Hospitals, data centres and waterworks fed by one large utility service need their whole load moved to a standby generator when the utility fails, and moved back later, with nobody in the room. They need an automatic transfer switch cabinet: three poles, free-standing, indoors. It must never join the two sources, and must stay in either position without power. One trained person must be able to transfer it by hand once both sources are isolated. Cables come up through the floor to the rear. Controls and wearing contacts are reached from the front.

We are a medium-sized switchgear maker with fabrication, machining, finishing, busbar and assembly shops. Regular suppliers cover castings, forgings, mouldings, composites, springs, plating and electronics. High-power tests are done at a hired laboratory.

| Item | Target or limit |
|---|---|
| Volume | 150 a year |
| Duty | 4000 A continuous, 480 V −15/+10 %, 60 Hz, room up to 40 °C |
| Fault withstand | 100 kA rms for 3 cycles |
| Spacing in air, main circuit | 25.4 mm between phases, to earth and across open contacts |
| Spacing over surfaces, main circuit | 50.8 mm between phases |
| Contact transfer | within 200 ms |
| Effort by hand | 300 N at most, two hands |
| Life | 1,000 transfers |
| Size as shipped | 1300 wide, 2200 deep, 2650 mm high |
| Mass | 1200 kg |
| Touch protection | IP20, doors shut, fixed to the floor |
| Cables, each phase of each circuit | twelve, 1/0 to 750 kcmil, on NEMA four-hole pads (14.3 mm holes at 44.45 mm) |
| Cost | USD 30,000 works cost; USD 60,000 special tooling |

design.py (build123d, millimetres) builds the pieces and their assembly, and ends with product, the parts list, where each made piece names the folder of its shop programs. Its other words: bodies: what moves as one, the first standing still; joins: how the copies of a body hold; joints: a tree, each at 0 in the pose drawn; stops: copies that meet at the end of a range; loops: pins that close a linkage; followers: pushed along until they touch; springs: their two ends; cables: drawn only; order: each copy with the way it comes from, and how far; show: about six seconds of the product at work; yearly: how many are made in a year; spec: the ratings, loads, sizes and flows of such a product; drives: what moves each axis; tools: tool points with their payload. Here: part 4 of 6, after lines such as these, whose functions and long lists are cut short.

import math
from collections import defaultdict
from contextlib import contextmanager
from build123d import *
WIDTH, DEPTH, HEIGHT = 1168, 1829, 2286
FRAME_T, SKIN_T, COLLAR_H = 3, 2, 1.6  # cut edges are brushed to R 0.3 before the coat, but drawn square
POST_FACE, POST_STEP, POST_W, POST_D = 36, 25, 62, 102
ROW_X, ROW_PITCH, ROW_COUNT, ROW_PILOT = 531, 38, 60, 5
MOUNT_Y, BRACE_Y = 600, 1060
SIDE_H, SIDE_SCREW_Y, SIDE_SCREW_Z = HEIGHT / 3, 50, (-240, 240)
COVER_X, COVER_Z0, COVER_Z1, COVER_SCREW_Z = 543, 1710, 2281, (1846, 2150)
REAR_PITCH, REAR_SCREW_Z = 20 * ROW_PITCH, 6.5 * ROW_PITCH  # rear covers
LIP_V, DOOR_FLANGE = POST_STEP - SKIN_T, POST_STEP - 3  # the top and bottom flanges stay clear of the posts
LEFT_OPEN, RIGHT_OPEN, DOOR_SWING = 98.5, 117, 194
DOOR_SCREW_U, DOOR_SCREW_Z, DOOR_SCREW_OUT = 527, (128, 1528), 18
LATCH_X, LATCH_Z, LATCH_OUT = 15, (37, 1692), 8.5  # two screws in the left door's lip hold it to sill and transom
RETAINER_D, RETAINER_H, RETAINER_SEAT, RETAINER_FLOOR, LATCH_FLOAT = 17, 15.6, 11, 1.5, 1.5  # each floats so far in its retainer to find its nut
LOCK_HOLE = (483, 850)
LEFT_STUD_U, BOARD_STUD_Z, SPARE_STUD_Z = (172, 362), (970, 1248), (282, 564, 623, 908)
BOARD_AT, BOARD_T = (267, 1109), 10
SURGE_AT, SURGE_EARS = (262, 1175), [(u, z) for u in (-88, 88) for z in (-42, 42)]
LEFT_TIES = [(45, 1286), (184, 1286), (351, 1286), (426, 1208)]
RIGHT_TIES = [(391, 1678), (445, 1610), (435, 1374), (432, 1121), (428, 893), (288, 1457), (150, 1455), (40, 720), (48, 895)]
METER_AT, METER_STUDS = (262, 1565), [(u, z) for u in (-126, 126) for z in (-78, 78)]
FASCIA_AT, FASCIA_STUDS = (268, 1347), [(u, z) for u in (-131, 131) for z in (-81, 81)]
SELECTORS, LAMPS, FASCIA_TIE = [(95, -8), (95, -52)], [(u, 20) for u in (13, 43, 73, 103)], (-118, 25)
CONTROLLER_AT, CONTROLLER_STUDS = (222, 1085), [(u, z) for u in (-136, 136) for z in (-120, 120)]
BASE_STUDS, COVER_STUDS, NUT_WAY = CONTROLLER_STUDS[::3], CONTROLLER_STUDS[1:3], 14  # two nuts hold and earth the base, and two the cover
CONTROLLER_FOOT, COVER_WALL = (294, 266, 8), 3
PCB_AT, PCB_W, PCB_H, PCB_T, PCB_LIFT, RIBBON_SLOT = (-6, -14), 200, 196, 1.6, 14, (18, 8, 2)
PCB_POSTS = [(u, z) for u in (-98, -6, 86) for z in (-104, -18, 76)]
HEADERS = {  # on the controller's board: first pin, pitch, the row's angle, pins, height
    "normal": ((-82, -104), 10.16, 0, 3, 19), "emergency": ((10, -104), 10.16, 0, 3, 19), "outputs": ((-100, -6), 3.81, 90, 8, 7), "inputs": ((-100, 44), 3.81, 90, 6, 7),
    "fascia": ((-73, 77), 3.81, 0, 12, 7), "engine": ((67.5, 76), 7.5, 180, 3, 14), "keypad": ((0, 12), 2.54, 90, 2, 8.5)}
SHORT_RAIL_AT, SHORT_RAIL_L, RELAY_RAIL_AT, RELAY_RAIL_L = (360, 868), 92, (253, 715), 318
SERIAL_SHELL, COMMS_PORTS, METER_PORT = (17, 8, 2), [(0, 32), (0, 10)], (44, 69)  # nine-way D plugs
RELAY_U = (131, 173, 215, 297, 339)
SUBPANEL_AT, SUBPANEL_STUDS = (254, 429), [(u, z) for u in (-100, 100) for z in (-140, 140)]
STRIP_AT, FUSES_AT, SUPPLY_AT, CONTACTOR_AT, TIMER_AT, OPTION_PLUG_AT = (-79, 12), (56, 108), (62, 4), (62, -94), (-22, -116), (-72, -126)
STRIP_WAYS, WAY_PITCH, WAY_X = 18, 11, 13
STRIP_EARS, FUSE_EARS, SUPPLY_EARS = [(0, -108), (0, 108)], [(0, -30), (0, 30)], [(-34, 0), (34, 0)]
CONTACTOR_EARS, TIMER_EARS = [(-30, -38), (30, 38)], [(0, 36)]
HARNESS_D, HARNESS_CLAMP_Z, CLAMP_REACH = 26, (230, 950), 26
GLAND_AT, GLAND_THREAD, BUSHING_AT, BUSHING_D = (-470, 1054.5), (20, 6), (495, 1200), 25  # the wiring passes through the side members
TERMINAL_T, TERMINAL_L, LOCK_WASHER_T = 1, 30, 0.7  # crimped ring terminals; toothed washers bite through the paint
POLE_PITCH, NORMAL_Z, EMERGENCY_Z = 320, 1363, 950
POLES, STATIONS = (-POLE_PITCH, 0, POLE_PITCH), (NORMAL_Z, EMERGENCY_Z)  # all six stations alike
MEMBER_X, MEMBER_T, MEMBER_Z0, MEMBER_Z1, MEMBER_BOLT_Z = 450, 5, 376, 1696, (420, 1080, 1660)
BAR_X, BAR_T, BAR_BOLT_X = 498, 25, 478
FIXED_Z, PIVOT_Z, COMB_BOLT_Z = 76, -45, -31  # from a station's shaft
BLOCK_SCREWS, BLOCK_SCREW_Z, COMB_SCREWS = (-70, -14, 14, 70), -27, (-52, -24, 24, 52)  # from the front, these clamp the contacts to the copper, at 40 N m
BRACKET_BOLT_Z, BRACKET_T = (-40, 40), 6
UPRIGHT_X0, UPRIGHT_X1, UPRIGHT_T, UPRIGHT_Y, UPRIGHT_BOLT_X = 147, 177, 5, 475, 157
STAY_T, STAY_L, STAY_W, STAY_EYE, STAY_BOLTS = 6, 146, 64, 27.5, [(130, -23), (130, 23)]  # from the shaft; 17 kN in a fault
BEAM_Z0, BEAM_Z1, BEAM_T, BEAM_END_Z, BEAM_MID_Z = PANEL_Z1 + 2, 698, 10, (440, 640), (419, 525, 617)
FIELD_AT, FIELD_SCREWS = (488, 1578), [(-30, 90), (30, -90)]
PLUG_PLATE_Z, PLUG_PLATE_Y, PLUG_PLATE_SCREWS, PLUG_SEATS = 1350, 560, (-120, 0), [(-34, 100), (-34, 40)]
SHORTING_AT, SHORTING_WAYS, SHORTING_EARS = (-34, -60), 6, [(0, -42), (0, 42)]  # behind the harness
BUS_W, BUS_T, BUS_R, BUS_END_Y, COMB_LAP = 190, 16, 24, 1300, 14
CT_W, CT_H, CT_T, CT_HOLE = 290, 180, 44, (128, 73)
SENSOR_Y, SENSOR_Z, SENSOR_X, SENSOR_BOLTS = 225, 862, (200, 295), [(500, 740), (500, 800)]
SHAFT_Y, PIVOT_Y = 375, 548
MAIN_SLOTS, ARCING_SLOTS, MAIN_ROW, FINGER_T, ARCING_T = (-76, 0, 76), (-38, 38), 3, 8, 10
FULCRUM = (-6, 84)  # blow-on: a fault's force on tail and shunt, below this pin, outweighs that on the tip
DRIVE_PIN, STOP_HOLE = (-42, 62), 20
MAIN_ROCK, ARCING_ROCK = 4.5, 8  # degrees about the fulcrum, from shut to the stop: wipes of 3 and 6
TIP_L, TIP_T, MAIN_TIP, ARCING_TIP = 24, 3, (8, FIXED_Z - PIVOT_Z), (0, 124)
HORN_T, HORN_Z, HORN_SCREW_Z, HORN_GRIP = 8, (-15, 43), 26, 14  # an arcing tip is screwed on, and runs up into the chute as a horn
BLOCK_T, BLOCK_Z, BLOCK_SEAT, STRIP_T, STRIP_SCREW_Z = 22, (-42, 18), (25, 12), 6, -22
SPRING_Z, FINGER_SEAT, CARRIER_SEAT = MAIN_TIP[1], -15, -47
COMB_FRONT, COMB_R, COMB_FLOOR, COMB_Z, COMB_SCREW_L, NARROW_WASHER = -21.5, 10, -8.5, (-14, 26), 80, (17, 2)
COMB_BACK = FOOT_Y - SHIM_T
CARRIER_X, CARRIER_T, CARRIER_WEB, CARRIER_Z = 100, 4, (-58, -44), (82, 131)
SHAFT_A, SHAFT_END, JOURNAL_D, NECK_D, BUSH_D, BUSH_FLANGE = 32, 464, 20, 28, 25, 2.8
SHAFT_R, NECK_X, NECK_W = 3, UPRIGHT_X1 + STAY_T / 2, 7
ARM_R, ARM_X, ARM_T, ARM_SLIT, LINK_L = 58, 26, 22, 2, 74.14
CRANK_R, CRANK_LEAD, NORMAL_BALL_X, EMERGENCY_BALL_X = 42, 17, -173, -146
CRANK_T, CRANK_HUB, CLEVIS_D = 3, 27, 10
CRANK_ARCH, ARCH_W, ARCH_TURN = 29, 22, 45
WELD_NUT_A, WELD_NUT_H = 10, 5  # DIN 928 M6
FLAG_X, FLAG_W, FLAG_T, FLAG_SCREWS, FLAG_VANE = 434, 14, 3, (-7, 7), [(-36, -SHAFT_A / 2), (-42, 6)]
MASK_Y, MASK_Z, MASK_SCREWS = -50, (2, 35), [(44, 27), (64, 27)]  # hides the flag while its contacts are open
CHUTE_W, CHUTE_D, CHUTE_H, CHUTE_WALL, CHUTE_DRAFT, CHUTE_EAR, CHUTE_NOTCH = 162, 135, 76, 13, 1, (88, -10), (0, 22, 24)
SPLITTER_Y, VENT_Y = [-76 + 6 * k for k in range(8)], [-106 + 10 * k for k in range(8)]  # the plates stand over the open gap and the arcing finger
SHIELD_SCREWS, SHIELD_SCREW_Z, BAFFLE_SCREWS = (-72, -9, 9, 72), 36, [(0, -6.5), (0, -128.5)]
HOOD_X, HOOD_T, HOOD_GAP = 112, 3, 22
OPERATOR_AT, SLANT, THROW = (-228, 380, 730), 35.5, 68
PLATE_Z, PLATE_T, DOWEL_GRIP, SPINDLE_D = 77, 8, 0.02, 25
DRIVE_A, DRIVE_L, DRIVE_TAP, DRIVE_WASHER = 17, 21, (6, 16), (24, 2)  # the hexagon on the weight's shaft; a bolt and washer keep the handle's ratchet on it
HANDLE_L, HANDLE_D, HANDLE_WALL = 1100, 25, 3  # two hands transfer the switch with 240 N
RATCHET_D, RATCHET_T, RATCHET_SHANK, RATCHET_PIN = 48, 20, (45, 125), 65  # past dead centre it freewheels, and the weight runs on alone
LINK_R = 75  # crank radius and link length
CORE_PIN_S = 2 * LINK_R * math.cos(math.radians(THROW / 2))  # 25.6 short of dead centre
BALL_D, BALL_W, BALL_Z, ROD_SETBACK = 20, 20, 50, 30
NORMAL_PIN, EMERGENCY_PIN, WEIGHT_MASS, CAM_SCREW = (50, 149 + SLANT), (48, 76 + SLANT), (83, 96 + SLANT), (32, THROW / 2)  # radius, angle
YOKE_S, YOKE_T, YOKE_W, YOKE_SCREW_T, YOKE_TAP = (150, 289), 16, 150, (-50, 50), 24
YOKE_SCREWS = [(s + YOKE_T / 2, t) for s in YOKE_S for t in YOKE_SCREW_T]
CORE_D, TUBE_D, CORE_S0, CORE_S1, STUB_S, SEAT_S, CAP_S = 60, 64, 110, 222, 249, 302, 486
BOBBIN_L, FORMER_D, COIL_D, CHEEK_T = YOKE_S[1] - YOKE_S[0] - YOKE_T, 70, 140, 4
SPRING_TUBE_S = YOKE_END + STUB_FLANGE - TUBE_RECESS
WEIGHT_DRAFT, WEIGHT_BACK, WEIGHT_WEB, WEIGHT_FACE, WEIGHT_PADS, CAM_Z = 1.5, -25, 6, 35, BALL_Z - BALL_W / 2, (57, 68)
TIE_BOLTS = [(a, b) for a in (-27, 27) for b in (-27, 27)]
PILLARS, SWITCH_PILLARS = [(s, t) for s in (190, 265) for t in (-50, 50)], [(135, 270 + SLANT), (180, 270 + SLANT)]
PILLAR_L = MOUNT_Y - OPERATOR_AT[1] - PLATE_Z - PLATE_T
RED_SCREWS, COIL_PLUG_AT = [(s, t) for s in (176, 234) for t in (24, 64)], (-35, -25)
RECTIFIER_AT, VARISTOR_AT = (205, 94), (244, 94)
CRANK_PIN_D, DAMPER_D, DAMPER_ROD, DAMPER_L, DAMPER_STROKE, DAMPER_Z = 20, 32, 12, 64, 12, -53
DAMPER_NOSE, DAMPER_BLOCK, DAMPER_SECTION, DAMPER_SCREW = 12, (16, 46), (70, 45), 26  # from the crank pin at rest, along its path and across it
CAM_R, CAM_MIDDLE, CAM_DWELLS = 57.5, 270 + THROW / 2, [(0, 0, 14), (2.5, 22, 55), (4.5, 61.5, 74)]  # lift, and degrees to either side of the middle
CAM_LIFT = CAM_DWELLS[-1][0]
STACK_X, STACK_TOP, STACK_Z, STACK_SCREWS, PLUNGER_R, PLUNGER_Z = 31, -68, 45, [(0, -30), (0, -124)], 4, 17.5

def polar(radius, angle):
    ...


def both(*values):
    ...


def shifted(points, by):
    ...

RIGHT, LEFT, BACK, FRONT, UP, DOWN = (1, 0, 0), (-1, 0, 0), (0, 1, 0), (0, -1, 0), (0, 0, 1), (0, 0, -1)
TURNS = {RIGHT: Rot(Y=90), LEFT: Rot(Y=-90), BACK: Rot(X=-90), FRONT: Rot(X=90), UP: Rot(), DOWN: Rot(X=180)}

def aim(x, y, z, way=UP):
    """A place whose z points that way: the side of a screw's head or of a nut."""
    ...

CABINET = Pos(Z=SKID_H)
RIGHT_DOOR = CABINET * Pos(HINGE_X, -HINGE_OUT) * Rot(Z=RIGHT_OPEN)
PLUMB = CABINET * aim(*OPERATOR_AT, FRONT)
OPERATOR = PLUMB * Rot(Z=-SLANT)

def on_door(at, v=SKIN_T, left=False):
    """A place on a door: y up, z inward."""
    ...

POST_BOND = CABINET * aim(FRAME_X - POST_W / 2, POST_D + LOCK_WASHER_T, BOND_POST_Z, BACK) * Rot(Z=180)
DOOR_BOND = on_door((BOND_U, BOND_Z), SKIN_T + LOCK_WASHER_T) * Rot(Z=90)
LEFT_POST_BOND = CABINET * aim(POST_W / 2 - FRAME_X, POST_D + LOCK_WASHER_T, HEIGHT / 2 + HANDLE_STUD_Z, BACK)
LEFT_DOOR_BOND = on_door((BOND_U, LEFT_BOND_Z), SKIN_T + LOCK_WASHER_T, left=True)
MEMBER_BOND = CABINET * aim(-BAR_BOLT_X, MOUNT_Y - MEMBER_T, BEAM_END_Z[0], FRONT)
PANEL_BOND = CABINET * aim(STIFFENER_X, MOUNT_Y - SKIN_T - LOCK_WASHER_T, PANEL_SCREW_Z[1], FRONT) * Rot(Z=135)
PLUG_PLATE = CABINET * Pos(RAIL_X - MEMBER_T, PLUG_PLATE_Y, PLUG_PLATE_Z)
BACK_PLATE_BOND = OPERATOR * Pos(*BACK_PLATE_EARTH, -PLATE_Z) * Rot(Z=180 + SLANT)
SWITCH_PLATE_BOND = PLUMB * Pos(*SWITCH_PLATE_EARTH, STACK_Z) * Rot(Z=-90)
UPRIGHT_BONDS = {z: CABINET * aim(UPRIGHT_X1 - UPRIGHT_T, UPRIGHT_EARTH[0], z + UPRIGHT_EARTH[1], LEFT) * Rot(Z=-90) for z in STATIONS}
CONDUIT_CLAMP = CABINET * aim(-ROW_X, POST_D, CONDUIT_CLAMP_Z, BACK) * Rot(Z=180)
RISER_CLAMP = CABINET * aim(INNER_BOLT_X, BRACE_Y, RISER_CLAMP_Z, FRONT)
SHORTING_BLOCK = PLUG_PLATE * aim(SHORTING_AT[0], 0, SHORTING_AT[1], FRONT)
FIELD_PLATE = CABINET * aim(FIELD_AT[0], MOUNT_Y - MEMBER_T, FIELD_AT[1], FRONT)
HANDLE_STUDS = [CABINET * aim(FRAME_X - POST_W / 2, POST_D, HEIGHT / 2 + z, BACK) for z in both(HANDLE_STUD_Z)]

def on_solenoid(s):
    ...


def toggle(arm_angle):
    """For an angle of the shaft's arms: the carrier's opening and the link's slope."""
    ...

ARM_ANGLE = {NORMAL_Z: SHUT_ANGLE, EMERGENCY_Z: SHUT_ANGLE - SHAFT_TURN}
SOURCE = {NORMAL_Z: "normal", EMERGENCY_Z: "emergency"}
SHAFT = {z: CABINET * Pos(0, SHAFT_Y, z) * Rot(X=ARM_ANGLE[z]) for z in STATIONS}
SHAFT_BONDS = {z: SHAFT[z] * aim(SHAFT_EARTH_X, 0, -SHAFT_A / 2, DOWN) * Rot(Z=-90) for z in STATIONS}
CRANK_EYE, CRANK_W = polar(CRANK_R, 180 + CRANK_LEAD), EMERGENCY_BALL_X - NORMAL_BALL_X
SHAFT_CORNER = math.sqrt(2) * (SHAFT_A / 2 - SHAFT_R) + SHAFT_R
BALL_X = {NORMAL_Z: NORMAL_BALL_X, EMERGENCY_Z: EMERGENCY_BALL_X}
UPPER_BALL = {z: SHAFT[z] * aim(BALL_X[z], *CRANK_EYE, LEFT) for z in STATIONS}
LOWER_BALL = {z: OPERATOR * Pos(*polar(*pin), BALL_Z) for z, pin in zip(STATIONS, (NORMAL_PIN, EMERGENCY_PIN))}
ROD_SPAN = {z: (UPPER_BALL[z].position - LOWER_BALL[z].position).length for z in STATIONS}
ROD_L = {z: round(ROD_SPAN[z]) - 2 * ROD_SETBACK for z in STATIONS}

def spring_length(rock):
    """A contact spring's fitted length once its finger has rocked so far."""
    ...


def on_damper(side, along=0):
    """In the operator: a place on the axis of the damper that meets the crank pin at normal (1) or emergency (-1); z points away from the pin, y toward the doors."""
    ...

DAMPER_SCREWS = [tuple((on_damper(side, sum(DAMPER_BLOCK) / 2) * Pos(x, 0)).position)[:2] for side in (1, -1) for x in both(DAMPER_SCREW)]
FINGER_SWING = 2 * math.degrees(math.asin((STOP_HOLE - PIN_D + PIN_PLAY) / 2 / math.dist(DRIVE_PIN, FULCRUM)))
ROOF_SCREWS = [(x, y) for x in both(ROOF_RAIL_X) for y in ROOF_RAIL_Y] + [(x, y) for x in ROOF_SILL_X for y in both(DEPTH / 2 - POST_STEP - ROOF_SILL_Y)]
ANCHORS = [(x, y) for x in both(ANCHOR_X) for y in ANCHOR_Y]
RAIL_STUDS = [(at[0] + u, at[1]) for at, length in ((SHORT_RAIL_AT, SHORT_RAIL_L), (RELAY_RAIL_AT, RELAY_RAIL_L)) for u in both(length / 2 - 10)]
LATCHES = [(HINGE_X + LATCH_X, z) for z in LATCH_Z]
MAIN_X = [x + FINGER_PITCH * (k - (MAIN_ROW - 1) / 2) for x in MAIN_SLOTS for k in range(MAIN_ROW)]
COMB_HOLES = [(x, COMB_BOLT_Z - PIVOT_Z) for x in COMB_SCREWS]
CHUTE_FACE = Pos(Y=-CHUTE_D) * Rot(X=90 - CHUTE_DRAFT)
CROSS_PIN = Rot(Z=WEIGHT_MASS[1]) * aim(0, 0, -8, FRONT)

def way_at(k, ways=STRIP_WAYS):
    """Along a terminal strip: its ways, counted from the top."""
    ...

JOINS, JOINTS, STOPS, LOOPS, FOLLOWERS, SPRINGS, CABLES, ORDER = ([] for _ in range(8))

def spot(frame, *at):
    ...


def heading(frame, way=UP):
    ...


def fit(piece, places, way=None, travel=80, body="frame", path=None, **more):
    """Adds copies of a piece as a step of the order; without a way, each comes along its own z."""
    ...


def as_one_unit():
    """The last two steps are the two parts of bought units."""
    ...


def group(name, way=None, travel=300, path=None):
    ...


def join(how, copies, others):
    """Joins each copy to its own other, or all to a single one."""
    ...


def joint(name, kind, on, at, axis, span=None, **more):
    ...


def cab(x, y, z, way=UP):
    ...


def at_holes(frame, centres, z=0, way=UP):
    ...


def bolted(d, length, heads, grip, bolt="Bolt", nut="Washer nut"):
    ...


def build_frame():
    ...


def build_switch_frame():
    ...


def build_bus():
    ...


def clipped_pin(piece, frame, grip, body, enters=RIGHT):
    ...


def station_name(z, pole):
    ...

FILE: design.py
def build_contacts(z, pole):
    name, face, shut = station_name(z, pole), MOUNT_Y - BUS_T, z == NORMAL_Z
    block, pivot = cab(pole, face, z + FIXED_Z), cab(pole, PIVOT_Y, z + PIVOT_Z)
    opening, slope = toggle(ARM_ANGLE[z])
    carrier, link = pivot * Rot(X=opening), SHAFT[z] * Pos(pole, ARM_R) * Rot(X=slope - ARM_ANGLE[z])
    with group(name + " fixed contact", FRONT):
        body = fit("Fixed block", block, FRONT)
        fixed_tips = fit("Fixed tip", [block * Pos(x, -BLOCK_T - TIP_T) for x in MAIN_SLOTS], FRONT)
        join("solder", fixed_tips, body)
        strips = fit("Arcing strip", [block * Pos(x, -BLOCK_T - STRIP_T) for x in ARCING_SLOTS], FRONT)
        fit("Sunk screw M6x20", [block * aim(x, -BLOCK_T - STRIP_T, STRIP_SCREW_Z, FRONT) for x in ARCING_SLOTS])
    fit("Washer bolt M10x30", [block * aim(x, -BLOCK_SEAT[1], BLOCK_SCREW_Z, FRONT) for x in BLOCK_SCREWS])
    joint(name + " carrier", "hinge", "frame", spot(pivot), RIGHT)
    joint(name + " link", "hinge", SOURCE[z] + " shaft", spot(link), RIGHT)
    LOOPS.append({"between": [name + " link", name + " carrier"], "at": spot(carrier, 0, *DRIVE_PIN), "axis": list(RIGHT)})
    with group(name + " moving contact", FRONT):
        foils = {"foot": fit("Shunt foot", pivot)}
        for kind in ("main", "arcing"):
            foils[kind] = fit(f"{kind.capitalize()} tongues" if shut else f"Open {kind} tongues", pivot, body=f"{name} {kind} fingers")
            as_one_unit()
        fit("Wipe shim", pivot * Pos(0, COMB_BACK))
        fit("Hinge comb", pivot)
        for kind, row, rock, tip, meets in (("main", MAIN_X, MAIN_ROCK, MAIN_TIP, fixed_tips), ("arcing", ARCING_SLOTS, ARCING_ROCK, ARCING_TIP, strips)):
            rocked, body = 0 if shut else rock, f"{name} {kind} fingers"
            fingers = carrier * Pos(0, *FULCRUM) * Rot(X=-rocked) * Pos(0, *FULCRUM).inverse()
            blades = fit(kind.capitalize() + " finger", [fingers * Pos(x, 0) for x in row], heading(fingers), body=body)
            join("solder", blades, foils[kind])
            tips = fit(kind.capitalize() + " tip", [fingers * Pos(x, *tip) for x in row], heading(fingers, BACK), body=body)
            if kind == "main":
                join("solder", tips, blades)
            else:
                fit("Cap screw M5x20", [fingers * aim(x, tip[0] - HORN_GRIP, tip[1] + HORN_SCREW_Z, FRONT) for x in row], body=body)
            seats = [carrier * aim(x, CARRIER_SEAT, SPRING_Z, BACK) for x in row]
            springs = fit({"main": "Contact spring", "arcing": "Arcing spring"}[kind] if shut else f"Open {kind} spring", seats, heading(carrier, FRONT), body=name + " carrier")
            SPRINGS.extend({"copy": copy, "from": [name + " carrier", spot(seat)], "to": [body, spot(seat, 0, 0, spring_length(rocked))]} for copy, seat in zip(springs, seats))
            joint(body, "hinge", name + " carrier", spot(carrier, 0, *FULCRUM), RIGHT, [rocked - rock, round(rocked - rock + FINGER_SWING, 2)])
            FOLLOWERS.append({"joint": body, "between": [tips[0], meets[0]], "toward": -1})
        fit("Contact carrier", carrier, heading(carrier, FRONT), 120, name + " carrier")
        fit("Comb screw", [pivot * aim(x, COMB_FRONT, dz, FRONT) for x, dz in COMB_HOLES], travel=90)  # tightened with the link swung up
        fit("Toggle link", link, heading(link, FRONT), body=name + " link")
        for pin in ((0, 0), FULCRUM, DRIVE_PIN):
            clipped_pin("Carrier pin", carrier * Pos(0, *pin), CARRIER_X, name + " carrier")


def build_crank(name, place, body):
    seat = CRANK_ARCH + round(math.sqrt((CRANK_W / 2 - CRANK_T) ** 2 - (WELD_NUT_A / 2) ** 2), 1)
    with group(f"{name} of the {body}", RIGHT, 900):
        crank = fit("Shaft crank", place, body=body)
        join("weld", fit("Weld nut", place * Pos(Z=seat - WELD_NUT_H), heading(place, DOWN), body=body), crank)
    fit("Set screw M6x20", place * Pos(Z=SHAFT_CORNER + 20), body=body)


def build_shaft(z):
    shaft, body = SHAFT[z], SOURCE[z] + " shaft"
    arms = sorted(pole + x for pole in POLES for x in (-ARM_X - ARM_T, ARM_X))
    cranks = sorted({*both(NORMAL_BALL_X), BALL_X[z]})  # the outer two straddle the stays
    with group(body, FRONT):
        bar = fit("Contact shaft", shaft, FRONT, body=body)
        for x in sorted(arms + cranks):
            if x in cranks:
                build_crank(f"crank {cranks.index(x) + 1}", shaft * Pos(x, 0) * Rot(X=ARCH_TURN), body)
            else:
                join("clamp", fit("Shaft arm", shaft * Pos(x, 0), RIGHT, 900, body), bar)
        swing = ARM_ANGLE[z] + ARCH_TURN
        for x in both(NECK_X):
            fit("Shaft stay", cab(x, SHAFT_Y, z), heading(Rot(X=swing), FRONT), 200, turn={"at": spot(shaft), "axis": list(RIGHT), "angle": swing})
        build_earth_screw(SHAFT_BONDS[z], body)
        fit("Position flag", shaft * Pos(FLAG_X, 0), heading(shaft, DOWN), body=body)
        fit("Pan screw M4x10", at_holes(shaft, [(FLAG_X, y) for y in FLAG_SCREWS], -SHAFT_A / 2 - FLAG_T, DOWN), body=body)
        fit("Cap screw M6x30", [shaft * aim(x + ARM_T / 2, -16, -43, FRONT) for x in arms], body=body)
    heads = [cab(side * (UPRIGHT_X1 + STAY_T), *at, way) for side, way in ((1, RIGHT), (-1, LEFT)) for at in shifted(STAY_BOLTS, (SHAFT_Y, z))]
    build_earth_screw(UPRIGHT_BONDS[z])
    fit("Fitted bolt", heads, travel=25)
    fit("Washer nut M8", [head * aim(0, 0, -STAY_T - UPRIGHT_T, DOWN) for head in heads], travel=16)
    for pole in POLES:
        clipped_pin("Arm pin", shaft * Pos(pole, ARM_R), ARM_X + ARM_T, body, LEFT if pole < 0 else RIGHT)
    for side, turn, hand in ((1, 0, "right"), (-1, 180, "left")):
        bracket = cab(0, SHAFT_Y, z) * Rot(Y=turn) * Pos(MEMBER_X, 0)
        with group(f"{hand} bearing of the {body}", path=[[21 * side, 0, 0], [0, -300, 0]]):
            seat = fit("Shaft bracket", bracket)
            swivel = bracket * aim(BRACKET_T / 2, 0, 0, RIGHT)
            join("press", fit("Swivel ring", swivel), seat)
            fit("Swivel ball", swivel, body=body)
            as_one_unit()
            if hand == "right":
                fit("Flag mask", bracket, RIGHT)
                fit("Pan screw M4x10", [bracket * aim(BRACKET_T + FLAG_T, *at, RIGHT) for at in MASK_SCREWS])
    bolted(10, 50, [cab(x, MOUNT_Y - MEMBER_T - BRACKET_T, z + dz, FRONT) for x in both(BAR_BOLT_X) for dz in BRACKET_BOLT_Z], BRACKET_T + MEMBER_T + BAR_T)


def build_chute(z, pole):
    chute = cab(pole, MOUNT_Y - BUS_T - 1, z + FIXED_Z + BLOCK_Z[1])
    face, hooded = chute * CHUTE_FACE, (z, pole) == (EMERGENCY_Z, 0)
    screws = [(x, SHIELD_SCREW_Z) for x in SHIELD_SCREWS]
    with group(station_name(z, pole) + " chute", path=[[0, 0, 60], [0, -400, 0]]):
        fit("Chute housing", chute)
        fit("Splitter plate", [chute * Pos(0, y) for y in SPLITTER_Y])
        fit("Chute baffle", chute * Pos(Z=CHUTE_H))
        fit("Cap screw M5x20", at_holes(chute, BAFFLE_SCREWS, CHUTE_H + 3))
        fit("Arc shield", face)
        fit("Insulated screw", at_holes(face, screws[1:3] if hooded else screws, 3))
    fit("Cap screw M5x20", at_holes(chute, [(x, CHUTE_EAR[1]) for x in both(CHUTE_EAR[0])], 8))
    if hooded:
        fit("Hood spacer", at_holes(face, screws[::3], 3))
        fit("Pole hood", face * Pos(Z=3 + HOOD_GAP + HOOD_T), path=[[0, -3, 0], [0, 0, 125], [0, -400, 0]])
        fit("Pan screw M6x40", at_holes(face, screws[::3], 3 + HOOD_GAP + HOOD_T))


def build_solenoid():
    out = heading(OPERATOR, RIGHT)
    with group("solenoid", out, 200):
        fit("Yoke plate", on_solenoid(YOKE_S[0]))
        former = fit("Coil former", on_solenoid(YOKE_S[0] + YOKE_T))
        cheeks = fit("Coil cheek", on_solenoid(YOKE_S[0] + YOKE_T), travel=130)
        coil = fit("Solenoid coil", on_solenoid(YOKE_S[0] + YOKE_T + CHEEK_T), travel=130)
        cheeks += fit("Coil cheek", on_solenoid(YOKE_S[1] - CHEEK_T))
        join("glue", former + cheeks, coil)
        fit("Yoke plate", on_solenoid(YOKE_S[1]))
        with group("core tube", out, 200):
            sleeve = fit("Core tube", on_solenoid(YOKE_S[0]))
            join("press", fit("Stub core", on_solenoid(STUB_S)), sleeve)
    fit("Push rod", on_solenoid(CORE_S1), travel=130, body="core")
    spring = fit("Return spring", on_solenoid(SEAT_S))
    fit("Spring tube", on_solenoid(SPRING_TUBE_S), travel=200)
    fit("Spring cap", on_solenoid(CAP_S))
    fit("Tie rod M6x270", at_holes(on_solenoid(CAP_S), TIE_BOLTS, 75), travel=220)  # their nuts hold until the spring is slack, 57 further out with the weight at dead centre
    fit("Lock nut M6", at_holes(on_solenoid(CAP_S), TIE_BOLTS, 6))
    SPRINGS.append({"copy": spring[0], "from": ["core", spot(on_solenoid(SEAT_S))], "to": ["frame", spot(on_solenoid(CAP_S))]})


def build_damper(name, side, out):
    """It takes up the weight's spare energy, 35 J at most; however it brakes, the return spring presses it home. Its rod stands that far out."""
    along = lambda distance: OPERATOR * on_damper(side, distance)
    with group(name, FRONT, 100):
        fit("Damper block", along(DAMPER_BLOCK[0]))
        fit("Damper", along(DAMPER_NOSE))
        rod = fit("Damper rod", along(CRANK_PIN_D / 2 - out), body=name)
        as_one_unit()
        fit("Damper nut", along(DAMPER_BLOCK[1]))
    joint(name, "slide", "frame", spot(along(DAMPER_NOSE)), heading(along(0)), [out - DAMPER_STROKE, out + 1])
    return rod


def build_operator():
    outer = PLATE_Z + PLATE_T
    crank, core_pin = OPERATOR * Pos(*polar(LINK_R, THROW / 2)), OPERATOR * Pos(CORE_PIN_S, 0)
    posts = [polar(*p) for p in SWITCH_PILLARS]
    with group("operator", FRONT, 500):
        back = fit("Back plate", OPERATOR * Pos(Z=-outer))
        join("press", fit("Bush", OPERATOR * aim(0, 0, -PLATE_Z, DOWN), FRONT), back)
        fit("Operator pillar", at_holes(OPERATOR, PILLARS, -outer, DOWN))
        fit("Sunk screw M10x25", at_holes(OPERATOR, PILLARS, -PLATE_Z))
        rods = {name: build_damper(name, side, out) for name, side, out in (("normal damper", 1, 0), ("emergency damper", -1, DAMPER_STROKE))}
        fit("Bolt M8x25", at_holes(OPERATOR, DAMPER_SCREWS, -outer, DOWN))
        with group("weight and core", FRONT, 200):
            weight = fit("Weight", OPERATOR, body="weight")
            spindle = fit("Weight shaft", OPERATOR, travel=130, body="weight")
            cross_pin = fit("Dowel 8x45", OPERATOR * CROSS_PIN * aim(0, 0, 22.5, DOWN), body="weight")
            join("press", cross_pin, weight)
            join("press", cross_pin, spindle)
            pin = fit("Crank pin", crank, BACK, body="weight")
            join("press", pin, weight)
            cam = fit("Cutoff cam", OPERATOR, body="weight")
            fit("Cap screw M5x45", OPERATOR * Pos(*polar(*CAM_SCREW), CAM_Z[1]), body="weight")
            with group("core", BACK, 130):
                core = fit("Solenoid core", on_solenoid(CORE_S0), body="core")
                fit("Core link", crank * Rot(Z=-THROW / 2), heading(OPERATOR, LEFT), body="core link")
                join("press", fit("Dowel 12x45", core_pin * Pos(Z=-22.5), body="core"), core)
        build_solenoid()
        fit("Flange bolt M8x25", at_holes(OPERATOR, YOKE_SCREWS, -outer, DOWN))  # plates, yokes and pillars meet on bare, greased faces
        build_earth_screw(BACK_PLATE_BOND)
        fit("Switch pillar", at_holes(OPERATOR, posts, -PLATE_Z))
        fit("Pan screw M6x20", at_holes(OPERATOR, posts, -outer, DOWN))
        fit("Switch plate", PLUMB * Pos(Z=STACK_Z))
        fit("Pan screw M6x12", at_holes(OPERATOR, posts, STACK_Z))
        build_earth_screw(SWITCH_PLATE_BOND)
        for name, x, reach in (("cutoff to normal", -STACK_X, CAM_R + CAM_LIFT), ("cutoff to emergency", STACK_X, CAM_R)):
            stack, drop = PLUMB * Pos(x, STACK_TOP, STACK_Z), lambda r: math.sqrt((r + PLUNGER_R) ** 2 - STACK_X**2)
            tip = PLUMB * aim(x, -drop(reach), STACK_Z + PLUNGER_Z, BACK)
            fit("Contact stack", stack, FRONT)
            plunger = fit("Stack plunger", tip, FRONT, body=name)
            as_one_unit()
            fit("Pan screw M4x12", at_holes(stack, STACK_SCREWS, 8))
            joint(name, "slide", "frame", spot(tip), UP, [round(drop(reach) - drop(CAM_R + CAM_LIFT) - 1, 2), round(drop(reach) - drop(CAM_R) + 0.5, 2)])
            FOLLOWERS.append({"joint": name, "between": plunger + cam, "toward": 1})
        fit("Rectifier", OPERATOR * Pos(*RECTIFIER_AT, -PLATE_Z))
        fit("Coil varistor", OPERATOR * Pos(*VARISTOR_AT, -PLATE_Z))
        fit("Cap screw M5x20", at_holes(OPERATOR, [RECTIFIER_AT, VARISTOR_AT], 12 - PLATE_Z))
        bush = fit("Bush", OPERATOR * Pos(Z=PLATE_Z))
        join("press", bush, fit("Front plate", OPERATOR * Pos(Z=PLATE_Z)))
        fit("Sunk screw M8x25", at_holes(OPERATOR, YOKE_SCREWS, outer))
        fit("Washer bolt M6x12", OPERATOR * Pos(Z=outer + 0.5 + DRIVE_L), body="weight")
        fit("Rectifier cover", OPERATOR * Pos(Z=outer), travel=120)
        fit("Coil plug", OPERATOR * Pos(*COIL_PLUG_AT, outer) * Rot(Z=SLANT))
        fit("Pan screw M4x10", at_holes(OPERATOR, RED_SCREWS, outer + SKIN_T))
        fit("Pan screw M4x12", at_holes(OPERATOR, [COIL_PLUG_AT], outer + 8))
    fit("Flange bolt M10x25", at_holes(OPERATOR, PILLARS, -outer - PILLAR_L - BEAM_T, DOWN))
    joint("core link", "hinge", "weight", spot(crank), BACK)
    joint("core", "slide", "frame", spot(on_solenoid(YOKE_S[0] + 30)), heading(OPERATOR, RIGHT))
    LOOPS.append({"between": ["core link", "core"], "at": spot(core_pin), "axis": list(BACK)})
    FOLLOWERS.extend({"joint": name, "between": rod + pin, "toward": -1} for name, rod in rods.items())
    STOPS.extend({"joint": "weight", "at": end, "between": pin + back} for end in (0, THROW))


def build_rod(z, piece):
    body, shaft, low, high = SOURCE[z] + " rod", SOURCE[z] + " shaft", LOWER_BALL[z], UPPER_BALL[z]
    along = (high.position - low.position).normalized()
    eye = lambda ball, way: Plane(ball.position, x_dir=Vector(*heading(ball)).cross(way), z_dir=way).location
    setback = (ROD_SPAN[z] - ROD_L[z]) / 2
    with group(body, FRONT, 200):
        fit(piece, eye(low, along) * Pos(Z=setback), body=body)
        for ball, way, carrier, nut, rod_end in ((low, along, "weight", "Thin nut M10", "Rod end"), (high, -along, shaft, "Left-hand nut M10", "Left-hand rod end")):
            end = eye(ball, way)
            fit(nut, end * aim(0, 0, setback, DOWN), body=body)
            fit(rod_end, end, heading(end, DOWN), body=body)
            fit(rod_end + " ball", ball, heading(end, DOWN), body=carrier)
            as_one_unit()
    fit("Cap screw M10x35", low * Pos(Z=BALL_W / 2), travel=40, body="weight")
    spread = (BALL_X[z] - NORMAL_BALL_X) / 2  # the lower pin runs through both of its cranks
    clipped_pin(SOURCE[z].capitalize() + " clevis pin", SHAFT[z] * Pos(BALL_X[z] - spread, *CRANK_EYE), CRANK_W / 2 + spread, shaft)
    joint(body, "ball", "weight", spot(low), [round(v, 6) for v in along])
    LOOPS.append({"between": [body, shaft], "type": "ball", "at": spot(high), "axis": list(RIGHT)})


def screwed(piece, place, ears, thickness=8, body="frame"):
    fit(piece, place, body=body)
    fit("Pan screw M4x12", at_holes(place, ears, thickness), travel=120, body=body)


def build_earth_terminal(terminal, body="frame", fastener="Nut M6"):
    for piece, z in (("Toothed lock washer M6", -LOCK_WASHER_T), ("Ring terminal M6", 0), (fastener, TERMINAL_T)):
        fit(piece, terminal * Pos(Z=z), body=body)


def build_earth_screw(terminal, body="frame"):
    """It holds nothing but its terminal, which lies on bare or plated metal."""
    fit("Ring terminal M5", terminal, travel=20, body=body)
    fit("Flange bolt M5x8", terminal * Pos(Z=TERMINAL_T), travel=20, body=body)


def build_left_door():
    door, body = ["Left door-1"], "left door"
    for level, at in zip(("lower", "upper"), LATCHES):
        name, seat = level + " latch screw", on_door(at, LIP_V, left=True) * TURNS[DOWN]
        screw = seat * Pos(Z=RETAINER_FLOOR + LATCH_OUT)
        join("press", fit("Latch retainer", seat, body=body), door)  # clinched
        fit("Latch screw", screw, body=name)
        as_one_unit()
        joint(name, "turn-slide", body, spot(screw), heading(screw, DOWN), [0, LATCH_OUT], after={"left door": -LEFT_OPEN})
    build_earth_terminal(LEFT_DOOR_BOND, body)
    fit("Surge board", on_door(BOARD_AT, left=True), body=body)
    fit("Nut M6", [on_door((u, z), SKIN_T + BOARD_T, left=True) for u in LEFT_STUD_U for z in BOARD_STUD_Z], body=body)
    screwed("Surge protector", on_door(SURGE_AT, SKIN_T + BOARD_T, left=True), SURGE_EARS, 4, body)
    join("glue", fit("Large tie mount", [on_door(at, left=True) for at in LEFT_TIES], body=body), door)

def build_right_door():
    door, body, outside = ["Right door-1"], "right door", heading(RIGHT_DOOR, FRONT)
    put = lambda piece, places, way=None: fit(piece, places, way, body=body)
    nuts = lambda frame, studs, z: put("Flange nut M5", at_holes(frame, studs, z))
    join("snap", put("Hole plug", on_door(LOCK_HOLE, 0) * TURNS[DOWN]), door)
    for level, z in zip(("lower", "upper"), DOOR_SCREW_Z):
        name, screw = level + " door screw", on_door((DOOR_SCREW_U, z), -DOOR_SCREW_OUT) * TURNS[DOWN]
        fit("Door screw", screw, body=name)
        joint(name, "screw", body, spot(screw), heading(screw, DOWN), both(360 * DOOR_SCREW_OUT), pitch=1, comes_out=True,
              after={"left door": -LEFT_OPEN, "right door": -RIGHT_OPEN})
    build_earth_terminal(DOOR_BOND, body)

    meter = on_door(METER_AT)
    put("Meter board", meter)
    case = put("Power meter", meter * Pos(Z=2))
    nuts(meter, METER_STUDS, 5)
    join("press", put("Serial plug", meter * Pos(*METER_PORT, 48)), case)

    fascia = on_door(FASCIA_AT)
    plate = put("Fascia plate", fascia)
    nuts(fascia, FASCIA_STUDS, SKIN_T)
    join("snap", put("Pilot lamp", at_holes(fascia, LAMPS, SKIN_T)), plate)
    join("glue", put("Tie mount", fascia * Pos(*FASCIA_TIE, SKIN_T)), plate)
    for name, kind, seat in zip(("test selector", "reset selector"), ("Test selector", "Selector"), at_holes(fascia, SELECTORS, SKIN_T)):
        pair = put(kind + " body", seat) + fit(kind + " knob", seat, body=name)
        as_one_unit()
        put("Selector ring", seat * aim(0, 0, -SKIN_T, DOWN))
        joint(name, "hinge", body, spot(seat), heading(seat), [0, 45], holds_by=pair)

    controller = on_door(CONTROLLER_AT)
    with group("controller", heading(controller), 100):
        base = put("Controller base", controller)
        join("press", put("Standoff", at_holes(controller, PCB_POSTS), outside), base)  # clinched
        join("glue", put("Keypad", controller * TURNS[DOWN]), base)
        put("Controller board", controller * Pos(Z=PCB_LIFT))
        put("Pan screw M4x12", at_holes(controller, PCB_POSTS, PCB_LIFT + PCB_T))
    nuts(controller, BASE_STUDS, SKIN_T)
    put("Controller cover", controller * Pos(Z=SKIN_T))
    nuts(controller, COVER_STUDS, SKIN_T + COVER_WALL)

    rails = put("Short rail", on_door(SHORT_RAIL_AT)) + put("Relay rail", on_door(RELAY_RAIL_AT))
    put("Flange nut M5", [on_door(at, SKIN_T + 1) for at in RAIL_STUDS])
    lips = SKIN_T + 7.5
    module = put("Comms module", on_door(SHORT_RAIL_AT, lips))
    join("snap", module, rails[:1])
    join("press", put("Comms plug", on_door(SHORT_RAIL_AT, lips) * Pos(0, -37, 30)), module)
    join("press", put("Serial plug", at_holes(on_door(SHORT_RAIL_AT, lips), COMMS_PORTS, 42)), module)
    seats = [on_door((u, RELAY_RAIL_AT[1]), lips) for u in RELAY_U]
    sockets = put("Relay socket", seats)
    join("snap", sockets, rails[1:])
    join("press", put("Timer relay", seats[0] * Pos(Z=26)) + put("Relay", [seat * Pos(Z=26) for seat in seats[1:]]), sockets)

    panel = on_door(SUBPANEL_AT, SKIN_T + 13)
    put("Panel spacer", at_holes(panel, SUBPANEL_STUDS, -13))
    put("Subpanel", panel)
    nuts(panel, SUBPANEL_STUDS, 0)
    for piece, at, ears in (("Terminal strip", STRIP_AT, STRIP_EARS), ("Fuse holder", FUSES_AT, FUSE_EARS), ("Control transformer", SUPPLY_AT, SUPPLY_EARS),
                            ("Coil contactor", CONTACTOR_AT, CONTACTOR_EARS), ("Pulse timer", TIMER_AT, TIMER_EARS), ("Option plug", OPTION_PLUG_AT, [(0, 0)])):
        screwed(piece, panel * Pos(*at), ears, body=body)
    join("glue", put("Tie mount", [on_door(at) for at in RIGHT_TIES]), door)


def build_sensors():
    """Two window sensors, stowed in the right bay until the installer puts them over the source cables."""
    y, seat, end = SENSOR_Y + CT_HOLE[1], UPRIGHT_X1 + UPRIGHT_T, SENSOR_X[1] + CT_T
    along_rods = lambda x, way=RIGHT: [cab(x, y, SENSOR_Z + z, way) for z in both(CT_HOLE[0])]
    with group("sensors", FRONT, 500):
        fit("Sensor bracket", cab(UPRIGHT_X1, y, SENSOR_Z), RIGHT)
        for spacer, start, x in (("Short sensor spacer", seat, SENSOR_X[0]), ("Long sensor spacer", SENSOR_X[0] + CT_T, SENSOR_X[1])):
            fit(spacer, along_rods(start))
            fit("Current transformer", cab(x + CT_T, SENSOR_Y, SENSOR_Z, LEFT) * Rot(Z=180), RIGHT)
        fit("Tie rod M8x180", along_rods(end + 9), travel=190)
        fit("Nut M8", along_rods(end) + along_rods(UPRIGHT_X1, LEFT))
    bolted(8, 20, [cab(seat, *at, RIGHT) for at in SENSOR_BOLTS], 2 * UPRIGHT_T)


def build_fittings():
    fit("Field plate", FIELD_PLATE)
    fit("Pan screw M6x12", at_holes(FIELD_PLATE, FIELD_SCREWS, 5))
    screwed("Field strip", FIELD_PLATE * Pos(Z=5), STRIP_EARS)
    fit("Plug plate", PLUG_PLATE, FRONT)
    fit("Pan screw M6x8", [PLUG_PLATE * aim(-SKIN_T, MOUNT_Y - 24 - PLUG_PLATE_Y, z, LEFT) for z in PLUG_PLATE_SCREWS])
    for x, z in PLUG_SEATS:
        screwed("Harness plug", PLUG_PLATE * aim(x, 0, z, FRONT), [(0, 0)])
    screwed("Shorting block", SHORTING_BLOCK, SHORTING_EARS)
    for name, (piece, place, mouth) in HANGING_PLUGS.items():
        fit(piece, place, body=name)
        joint(name, "ball", "frame", spot(place, 0, mouth, 12), heading(place, BACK), slack=True)
    clamps = [cab(ROW_X, POST_D, z, BACK) for z in HARNESS_CLAMP_Z]
    fit("Harness clamp", clamps)
    fit("Conduit clamp", CONDUIT_CLAMP)
    fit("Riser clamp", RISER_CLAMP)
    fit("Pan screw M6x8", [c * Pos(Z=2) for c in (*clamps, CONDUIT_CLAMP, RISER_CLAMP)])
    join("snap", fit("Snap bushing", cab(BUSHING_AT[0], MOUNT_Y - MEMBER_T, BUSHING_AT[1], FRONT), travel=20), ["Right side member-1"])
    fit("Conduit gland", cab(GLAND_AT[0], MOUNT_Y - MEMBER_T, GLAND_AT[1], FRONT))
    for terminal in (POST_BOND, LEFT_POST_BOND):
        build_earth_terminal(terminal)
    handle = HANDLE_STUDS[0] * Pos(Z=HANDLE_D / 2) * Rot(Z=-90)
    with group("maintenance handle", BACK, 35):
        lever = fit("Maintenance handle", handle)
        fit("Ratchet head", handle, DOWN, 100)
        join("press", fit("Spring pin", handle * Pos(RATCHET_PIN, 0, -12)), lever)
    fit("Wing nut M6", HANDLE_STUDS[1] * Pos(Z=HANDLE_D) * Rot(Z=90), travel=25)


def build_cover(name, piece, place, screw, heights):
    seats = [place * aim(x, 0, z, BACK) for x in both(ROW_X) for z in heights]
    with group(name, heading(place, FRONT), 80):
        cover = fit(piece, place)
        join("weld", fit("Cover sleeve", seats), cover)  # TIG tacks
    fit(screw, [seat * TURNS[DOWN] for seat in seats])


def build_skin():
    roof = cab(0, DEPTH / 2, HEIGHT)
    fit("Roof", roof)
    fit("Pan screw M6x8", at_holes(roof, ROOF_SCREWS, SKIN_T))
    fit("Lifting eye", at_holes(roof, ANCHORS, SKIN_T))
    for way, turn in ((RIGHT, 0), (LEFT, 180)):
        panels = [cab(0, DEPTH / 2, (k + 0.5) * SIDE_H) * Rot(Z=turn) * Pos(WIDTH / 2, 0) for k in range(3)]
        fit("Side panel", panels, way)
        fit("Pan screw M6x8", [p * aim(0, y, z, RIGHT) for p in panels for y in both(DEPTH / 2 - SIDE_SCREW_Y) for z in SIDE_SCREW_Z])
    for k, level in enumerate(("low", "middle", "high"), -1):
        build_cover(level + " rear cover", "Rear cover", cab(0, DEPTH, HEIGHT / 2 + k * REAR_PITCH) * Rot(Z=180), "Pan screw M6x30", both(REAR_SCREW_Z))
    build_cover("upper cover", "Upper cover", cab(0, 0, COVER_Z0), "Thumb screw", [z - COVER_Z0 for z in COVER_SCREW_Z])


HANGING_PLUGS = {name: (piece, cab(*at, FRONT) * Rot(Z=lean), mouth) for name, piece, at, lean, mouth in (
    ("upper plug", "Harness plug", (494, 140, 826), -15, 16), ("lower plug", "Harness plug", (440, 120, 596), 50, 16), ("small plug", "Coil plug", (474, 88, 648), -12, 6))}

joint("weight", "hinge", "frame", spot(OPERATOR), BACK, [0, THROW])
for height in STATIONS:
    joint(SOURCE[height] + " shaft", "hinge", "frame", spot(SHAFT[height]), LEFT)
build_frame()
build_switch_frame()
build_bus()
for height in STATIONS[::-1]:
    for pole_x in POLES:
        build_contacts(height, pole_x)
    build_shaft(height)
    for pole_x in POLES:
        build_chute(height, pole_x)
build_operator()
build_rod(EMERGENCY_Z, "Short rod")
build_rod(NORMAL_Z, "Long rod")
build_left_door()
build_right_door()
build_sensors()
build_fittings()
build_skin()

# ---------------------------------------------------------------- wiring
# Supplies: normal and emergency, each 480 V, 60 Hz, 4000 A, on the rear lugs. Both sources and the load are tapped through 15 A fuses that are
#   screwed into the bars; the fused leads run in ducts under the braces. The source taps feed the coil (44 A for 70 ms) and the controller
#   (24 V, 0.42 A from whichever is live); an arrester beside each source's duct clamps them to earth.
#   The load taps feed the surge protector and, through the door's 0.25 A fuses, the meter and its
#   transformer (24 V, 1 A, fused at 1.25 A).
# Power, each pole: lugs - source bar - fixed block - tips - fingers - foil shunt - load plate - load bar - lugs.
# Coil: source taps - contactor - contact stack, for each direction; then one rectifier - coil, and back. The stacks break the alternating current,
#   twice in each lead. The coil's current freewheels through the rectifier, and brakes the weight; the varistor only guards the rectifier's input.
# Controller: senses both sources on its normal and emergency terminals. Its outputs drive the contactor pair (the pulse timer lies in their common)
#   and the five relays; its inputs read the stacks' auxiliaries; its fascia header serves four lamps and two selectors. A ribbon runs to its keypad,
#   and an RS-485 lead to the communication module.
# Meter: 5 A from the three load transformers, by way of the shorting block, which earths them; serial lead to the communication module.
# Three plugs part the door from the cabinet. Upper, 15 of 24 ways: 6 source taps, 3 load taps, 6 transformer leads.
#   Lower, 19 of 24: 3 position leads, and the 16 of the field strip (3 engine start at 32 V and 5 A, 10 relay contacts, 3 serial). Small: 4 coil leads.
# The door's strip, from the top, with an empty way between unlike circuits: 4 for the two stowed sensors (yellow), bridged until they are put to use;
#   6 source phases; 24 V DC and the 2 contactor coils; 2 of 24 V AC. No clamp takes more than two wires.
# Earth: the bond bar joins the switch frame to the ground bus. A strap earths each door and each shaft, and a lead each the operator's back plate and switch plate.
SENSOR_WAYS, PHASE_WAYS, COMMON_WAY, CONTACTOR_WAYS, SUPPLY_WAYS = (0, 1, 2, 3), ((5, 6, 7), (8, 9, 10)), 12, (13, 14), (16, 17)
WHITE_WIRE, YELLOW_WIRE, GREY_WIRE, BLACK_WIRE, GREEN_WIRE = "#dedad2 plastic", "#d9b92e plastic", "#8e8e8c plastic", "black rubber", "#3f8f62 plastic"


def inside(*points):
    return [("frame", (CABINET * Pos(*p)).position) for p in points]


def on_right(*points):
    return [("right door", on_door((u, z), v).position) for u, z, v in points]


def on_left(*points):
    return [("left door", on_door((u, z), v, left=True).position) for u, z, v in points]


def on_operator(*points):
    return [("frame", (OPERATOR * Pos(*p)).position) for p in points]


def through_clamp(k):
    """Down through one of the clamps on the right post."""
    return [(ROW_X - CLAMP_REACH, POST_D + HARNESS_D / 2 + 1, HARNESS_CLAMP_Z[k] + z) for z in (15, -15)]


def in_plug(name, x, y):
    return beside(HANGING_PLUGS[name][1], (x, y, 12), body=name)


def beside(place, *points, body="frame"):
    return [(body, (place * Pos(*p)).position) for p in points]


def from_terminal(place, body="frame"):
    return beside(place, (TERMINAL_L - 8, 0, 3.2), (TERMINAL_L + 6, 0, 3.2), body=body)


def to_pin(header, k, rise=12):
    """Down onto a pin of one of the controller's headers."""
    first, pitch, angle, _, height = HEADERS[header]
    (u, z), = shifted(shifted([polar(k * pitch, angle)], first), CONTROLLER_AT)
    top = SKIN_T + PCB_LIFT + PCB_T
    return on_right((u, z, top + rise + 14), (u, z, top + height))


def to_clamp(strip, k, side, ways=STRIP_WAYS, body="frame"):
    """From one side onto a way of a terminal strip."""
    return beside(strip, (side * (WAY_X + 14), way_at(k, ways) + 3, 30), (side * WAY_X, way_at(k, ways), 16), body=body)


def to_way(k, side):
    """Onto the door's strip, from the hinge's side (-1) or the other."""
    return to_clamp(on_door(SUBPANEL_AT, SKIN_T + 13) * Pos(*STRIP_AT), k, side, body="right door")


def tangents(route):
    points = [p for _, p in route]
    legs = [(b - a).normalized() for a, b in zip(points, points[1:])]
    return [(a + b).normalized() for a, b in zip(legs[:1] + legs, legs + legs[-1:])]


def cable(d, finish, route):
    CABLES.append({"d": d, "finish": finish, "through": [[body, [round(v, 1) for v in p], [round(v, 2) for v in way]] for (body, p), way in zip(route, tangents(route))]})


def cable_tie(d, place):
    cable(3, WHITE_WIRE, beside(place, *[polar(d / 2 + 0.5, angle) for angle in range(0, 361, 45)]))


FORK = (515, 130, 536)  # where the harnesses divide among the three plugs


def wire_operator():
    # The main harness runs from the contact stacks over the solenoid, down, and up the right post to its plugs.
    trunk = [(-272, 352, 600), (-286, 385, 628), (-288, 432, 674), (-290, 472, 725), (-254, 470, 806), (-195, 458, 828), (-148, 465, 806), (-91, 436, 774), (-17, 418, 726)]
    harness = inside(*trunk, (74, 420, 668), (138, 432, 600), (139, 450, 502), (102, 470, 373), (85, 470, 250), (122, 460, 191), (217, 420, 255), (344, 330, 363),
                     (425, 250, 375), (490, 150, 325), *through_clamp(0), (510, 140, 150), (525, 210, 105), (548, 285, 180), (548, 230, 440), FORK) + in_plug("lower plug", 0, -16)
    cable(HARNESS_D, WHITE_WIRE, harness)
    for k in (7, 9, 12, 13, 14, 15, 18):
        cable_tie(HARNESS_D, Plane(harness[k][1], z_dir=tangents(harness)[k]).location)
    for k, x in enumerate((-275.5, -253.5, -202.5, -180.5)):
        cable(5, WHITE_WIRE, inside((x, 292, 559), (x + 6, 284, 520), (x / 2 - 90, 296, 494 + 4 * k), (-140 - 3 * k, 325, 520), (-150 - 2 * k, 348, 560),
                                    (-200, 356, 572), (-250, 356, 578), trunk[0]))
        cable(3.5, WHITE_WIRE, inside((x + 11, 292, 585), (x + 16, 279, 584), (x / 4 - 112, 280, 570 - 3 * k), (-142, 312, 546), (-150 - 2 * k, 348, 560)))
    cable(4, WHITE_WIRE, from_terminal(BACK_PLATE_BOND) + inside((-290, 446, 572), (-338, 450, 515), (-385, 490, 460), (-414, 565, 440)) + from_terminal(MEMBER_BOND)[::-1])  # earth
    for dx in (0, 5):
        cable(3, WHITE_WIRE, inside((-287, 288, 728 + dx), (-304 + dx, 286, 718), (-296 + dx, 284, 680), (-275 + 2 * dx, 291, 611)))
    cable(4, BLACK_WIRE, from_terminal(SWITCH_PLATE_BOND) + inside((-216, 340, 470), (-190, 420, 400), (-206, 530, 310), (-198, 560, 238), (-176, 572, 226), (-162, 586, 246))
          + from_terminal(PANEL_BOND)[::-1])  # earth
    for side in (-1, 1):
        (s, direct), (_, alternating) = shifted([(9 * side, t) for t in both(9)], RECTIFIER_AT)
        feed = on_operator((s, alternating, -55), (s - 6, alternating + 8, -42), (150, 117, -40)) + inside(*trunk[-2::-1], (-250, 356, 578), (-200, 356, 572), (-152, 348, 560))
        for x in both(STACK_X):
            x += OPERATOR_AT[0] + 5.5 + 11 * side
            cable(3, WHITE_WIRE, feed + inside((-144, 325, 520), (x / 2 - 90, 296, 502), (x + 6, 284, 520), (x, 292, 559)))
        tab = (VARISTOR_AT[0] + 12, VARISTOR_AT[1] + 9 * side)
        cable(3, WHITE_WIRE, feed[:1] + on_operator((s + 6, alternating, -38), (*tab, -38), (*tab, -55)))
        cable(3, WHITE_WIRE, on_operator((s, direct, -55), (s, direct - 2, -42), (s, 76, -36), (s, 63, -30)))  # the coil's lead
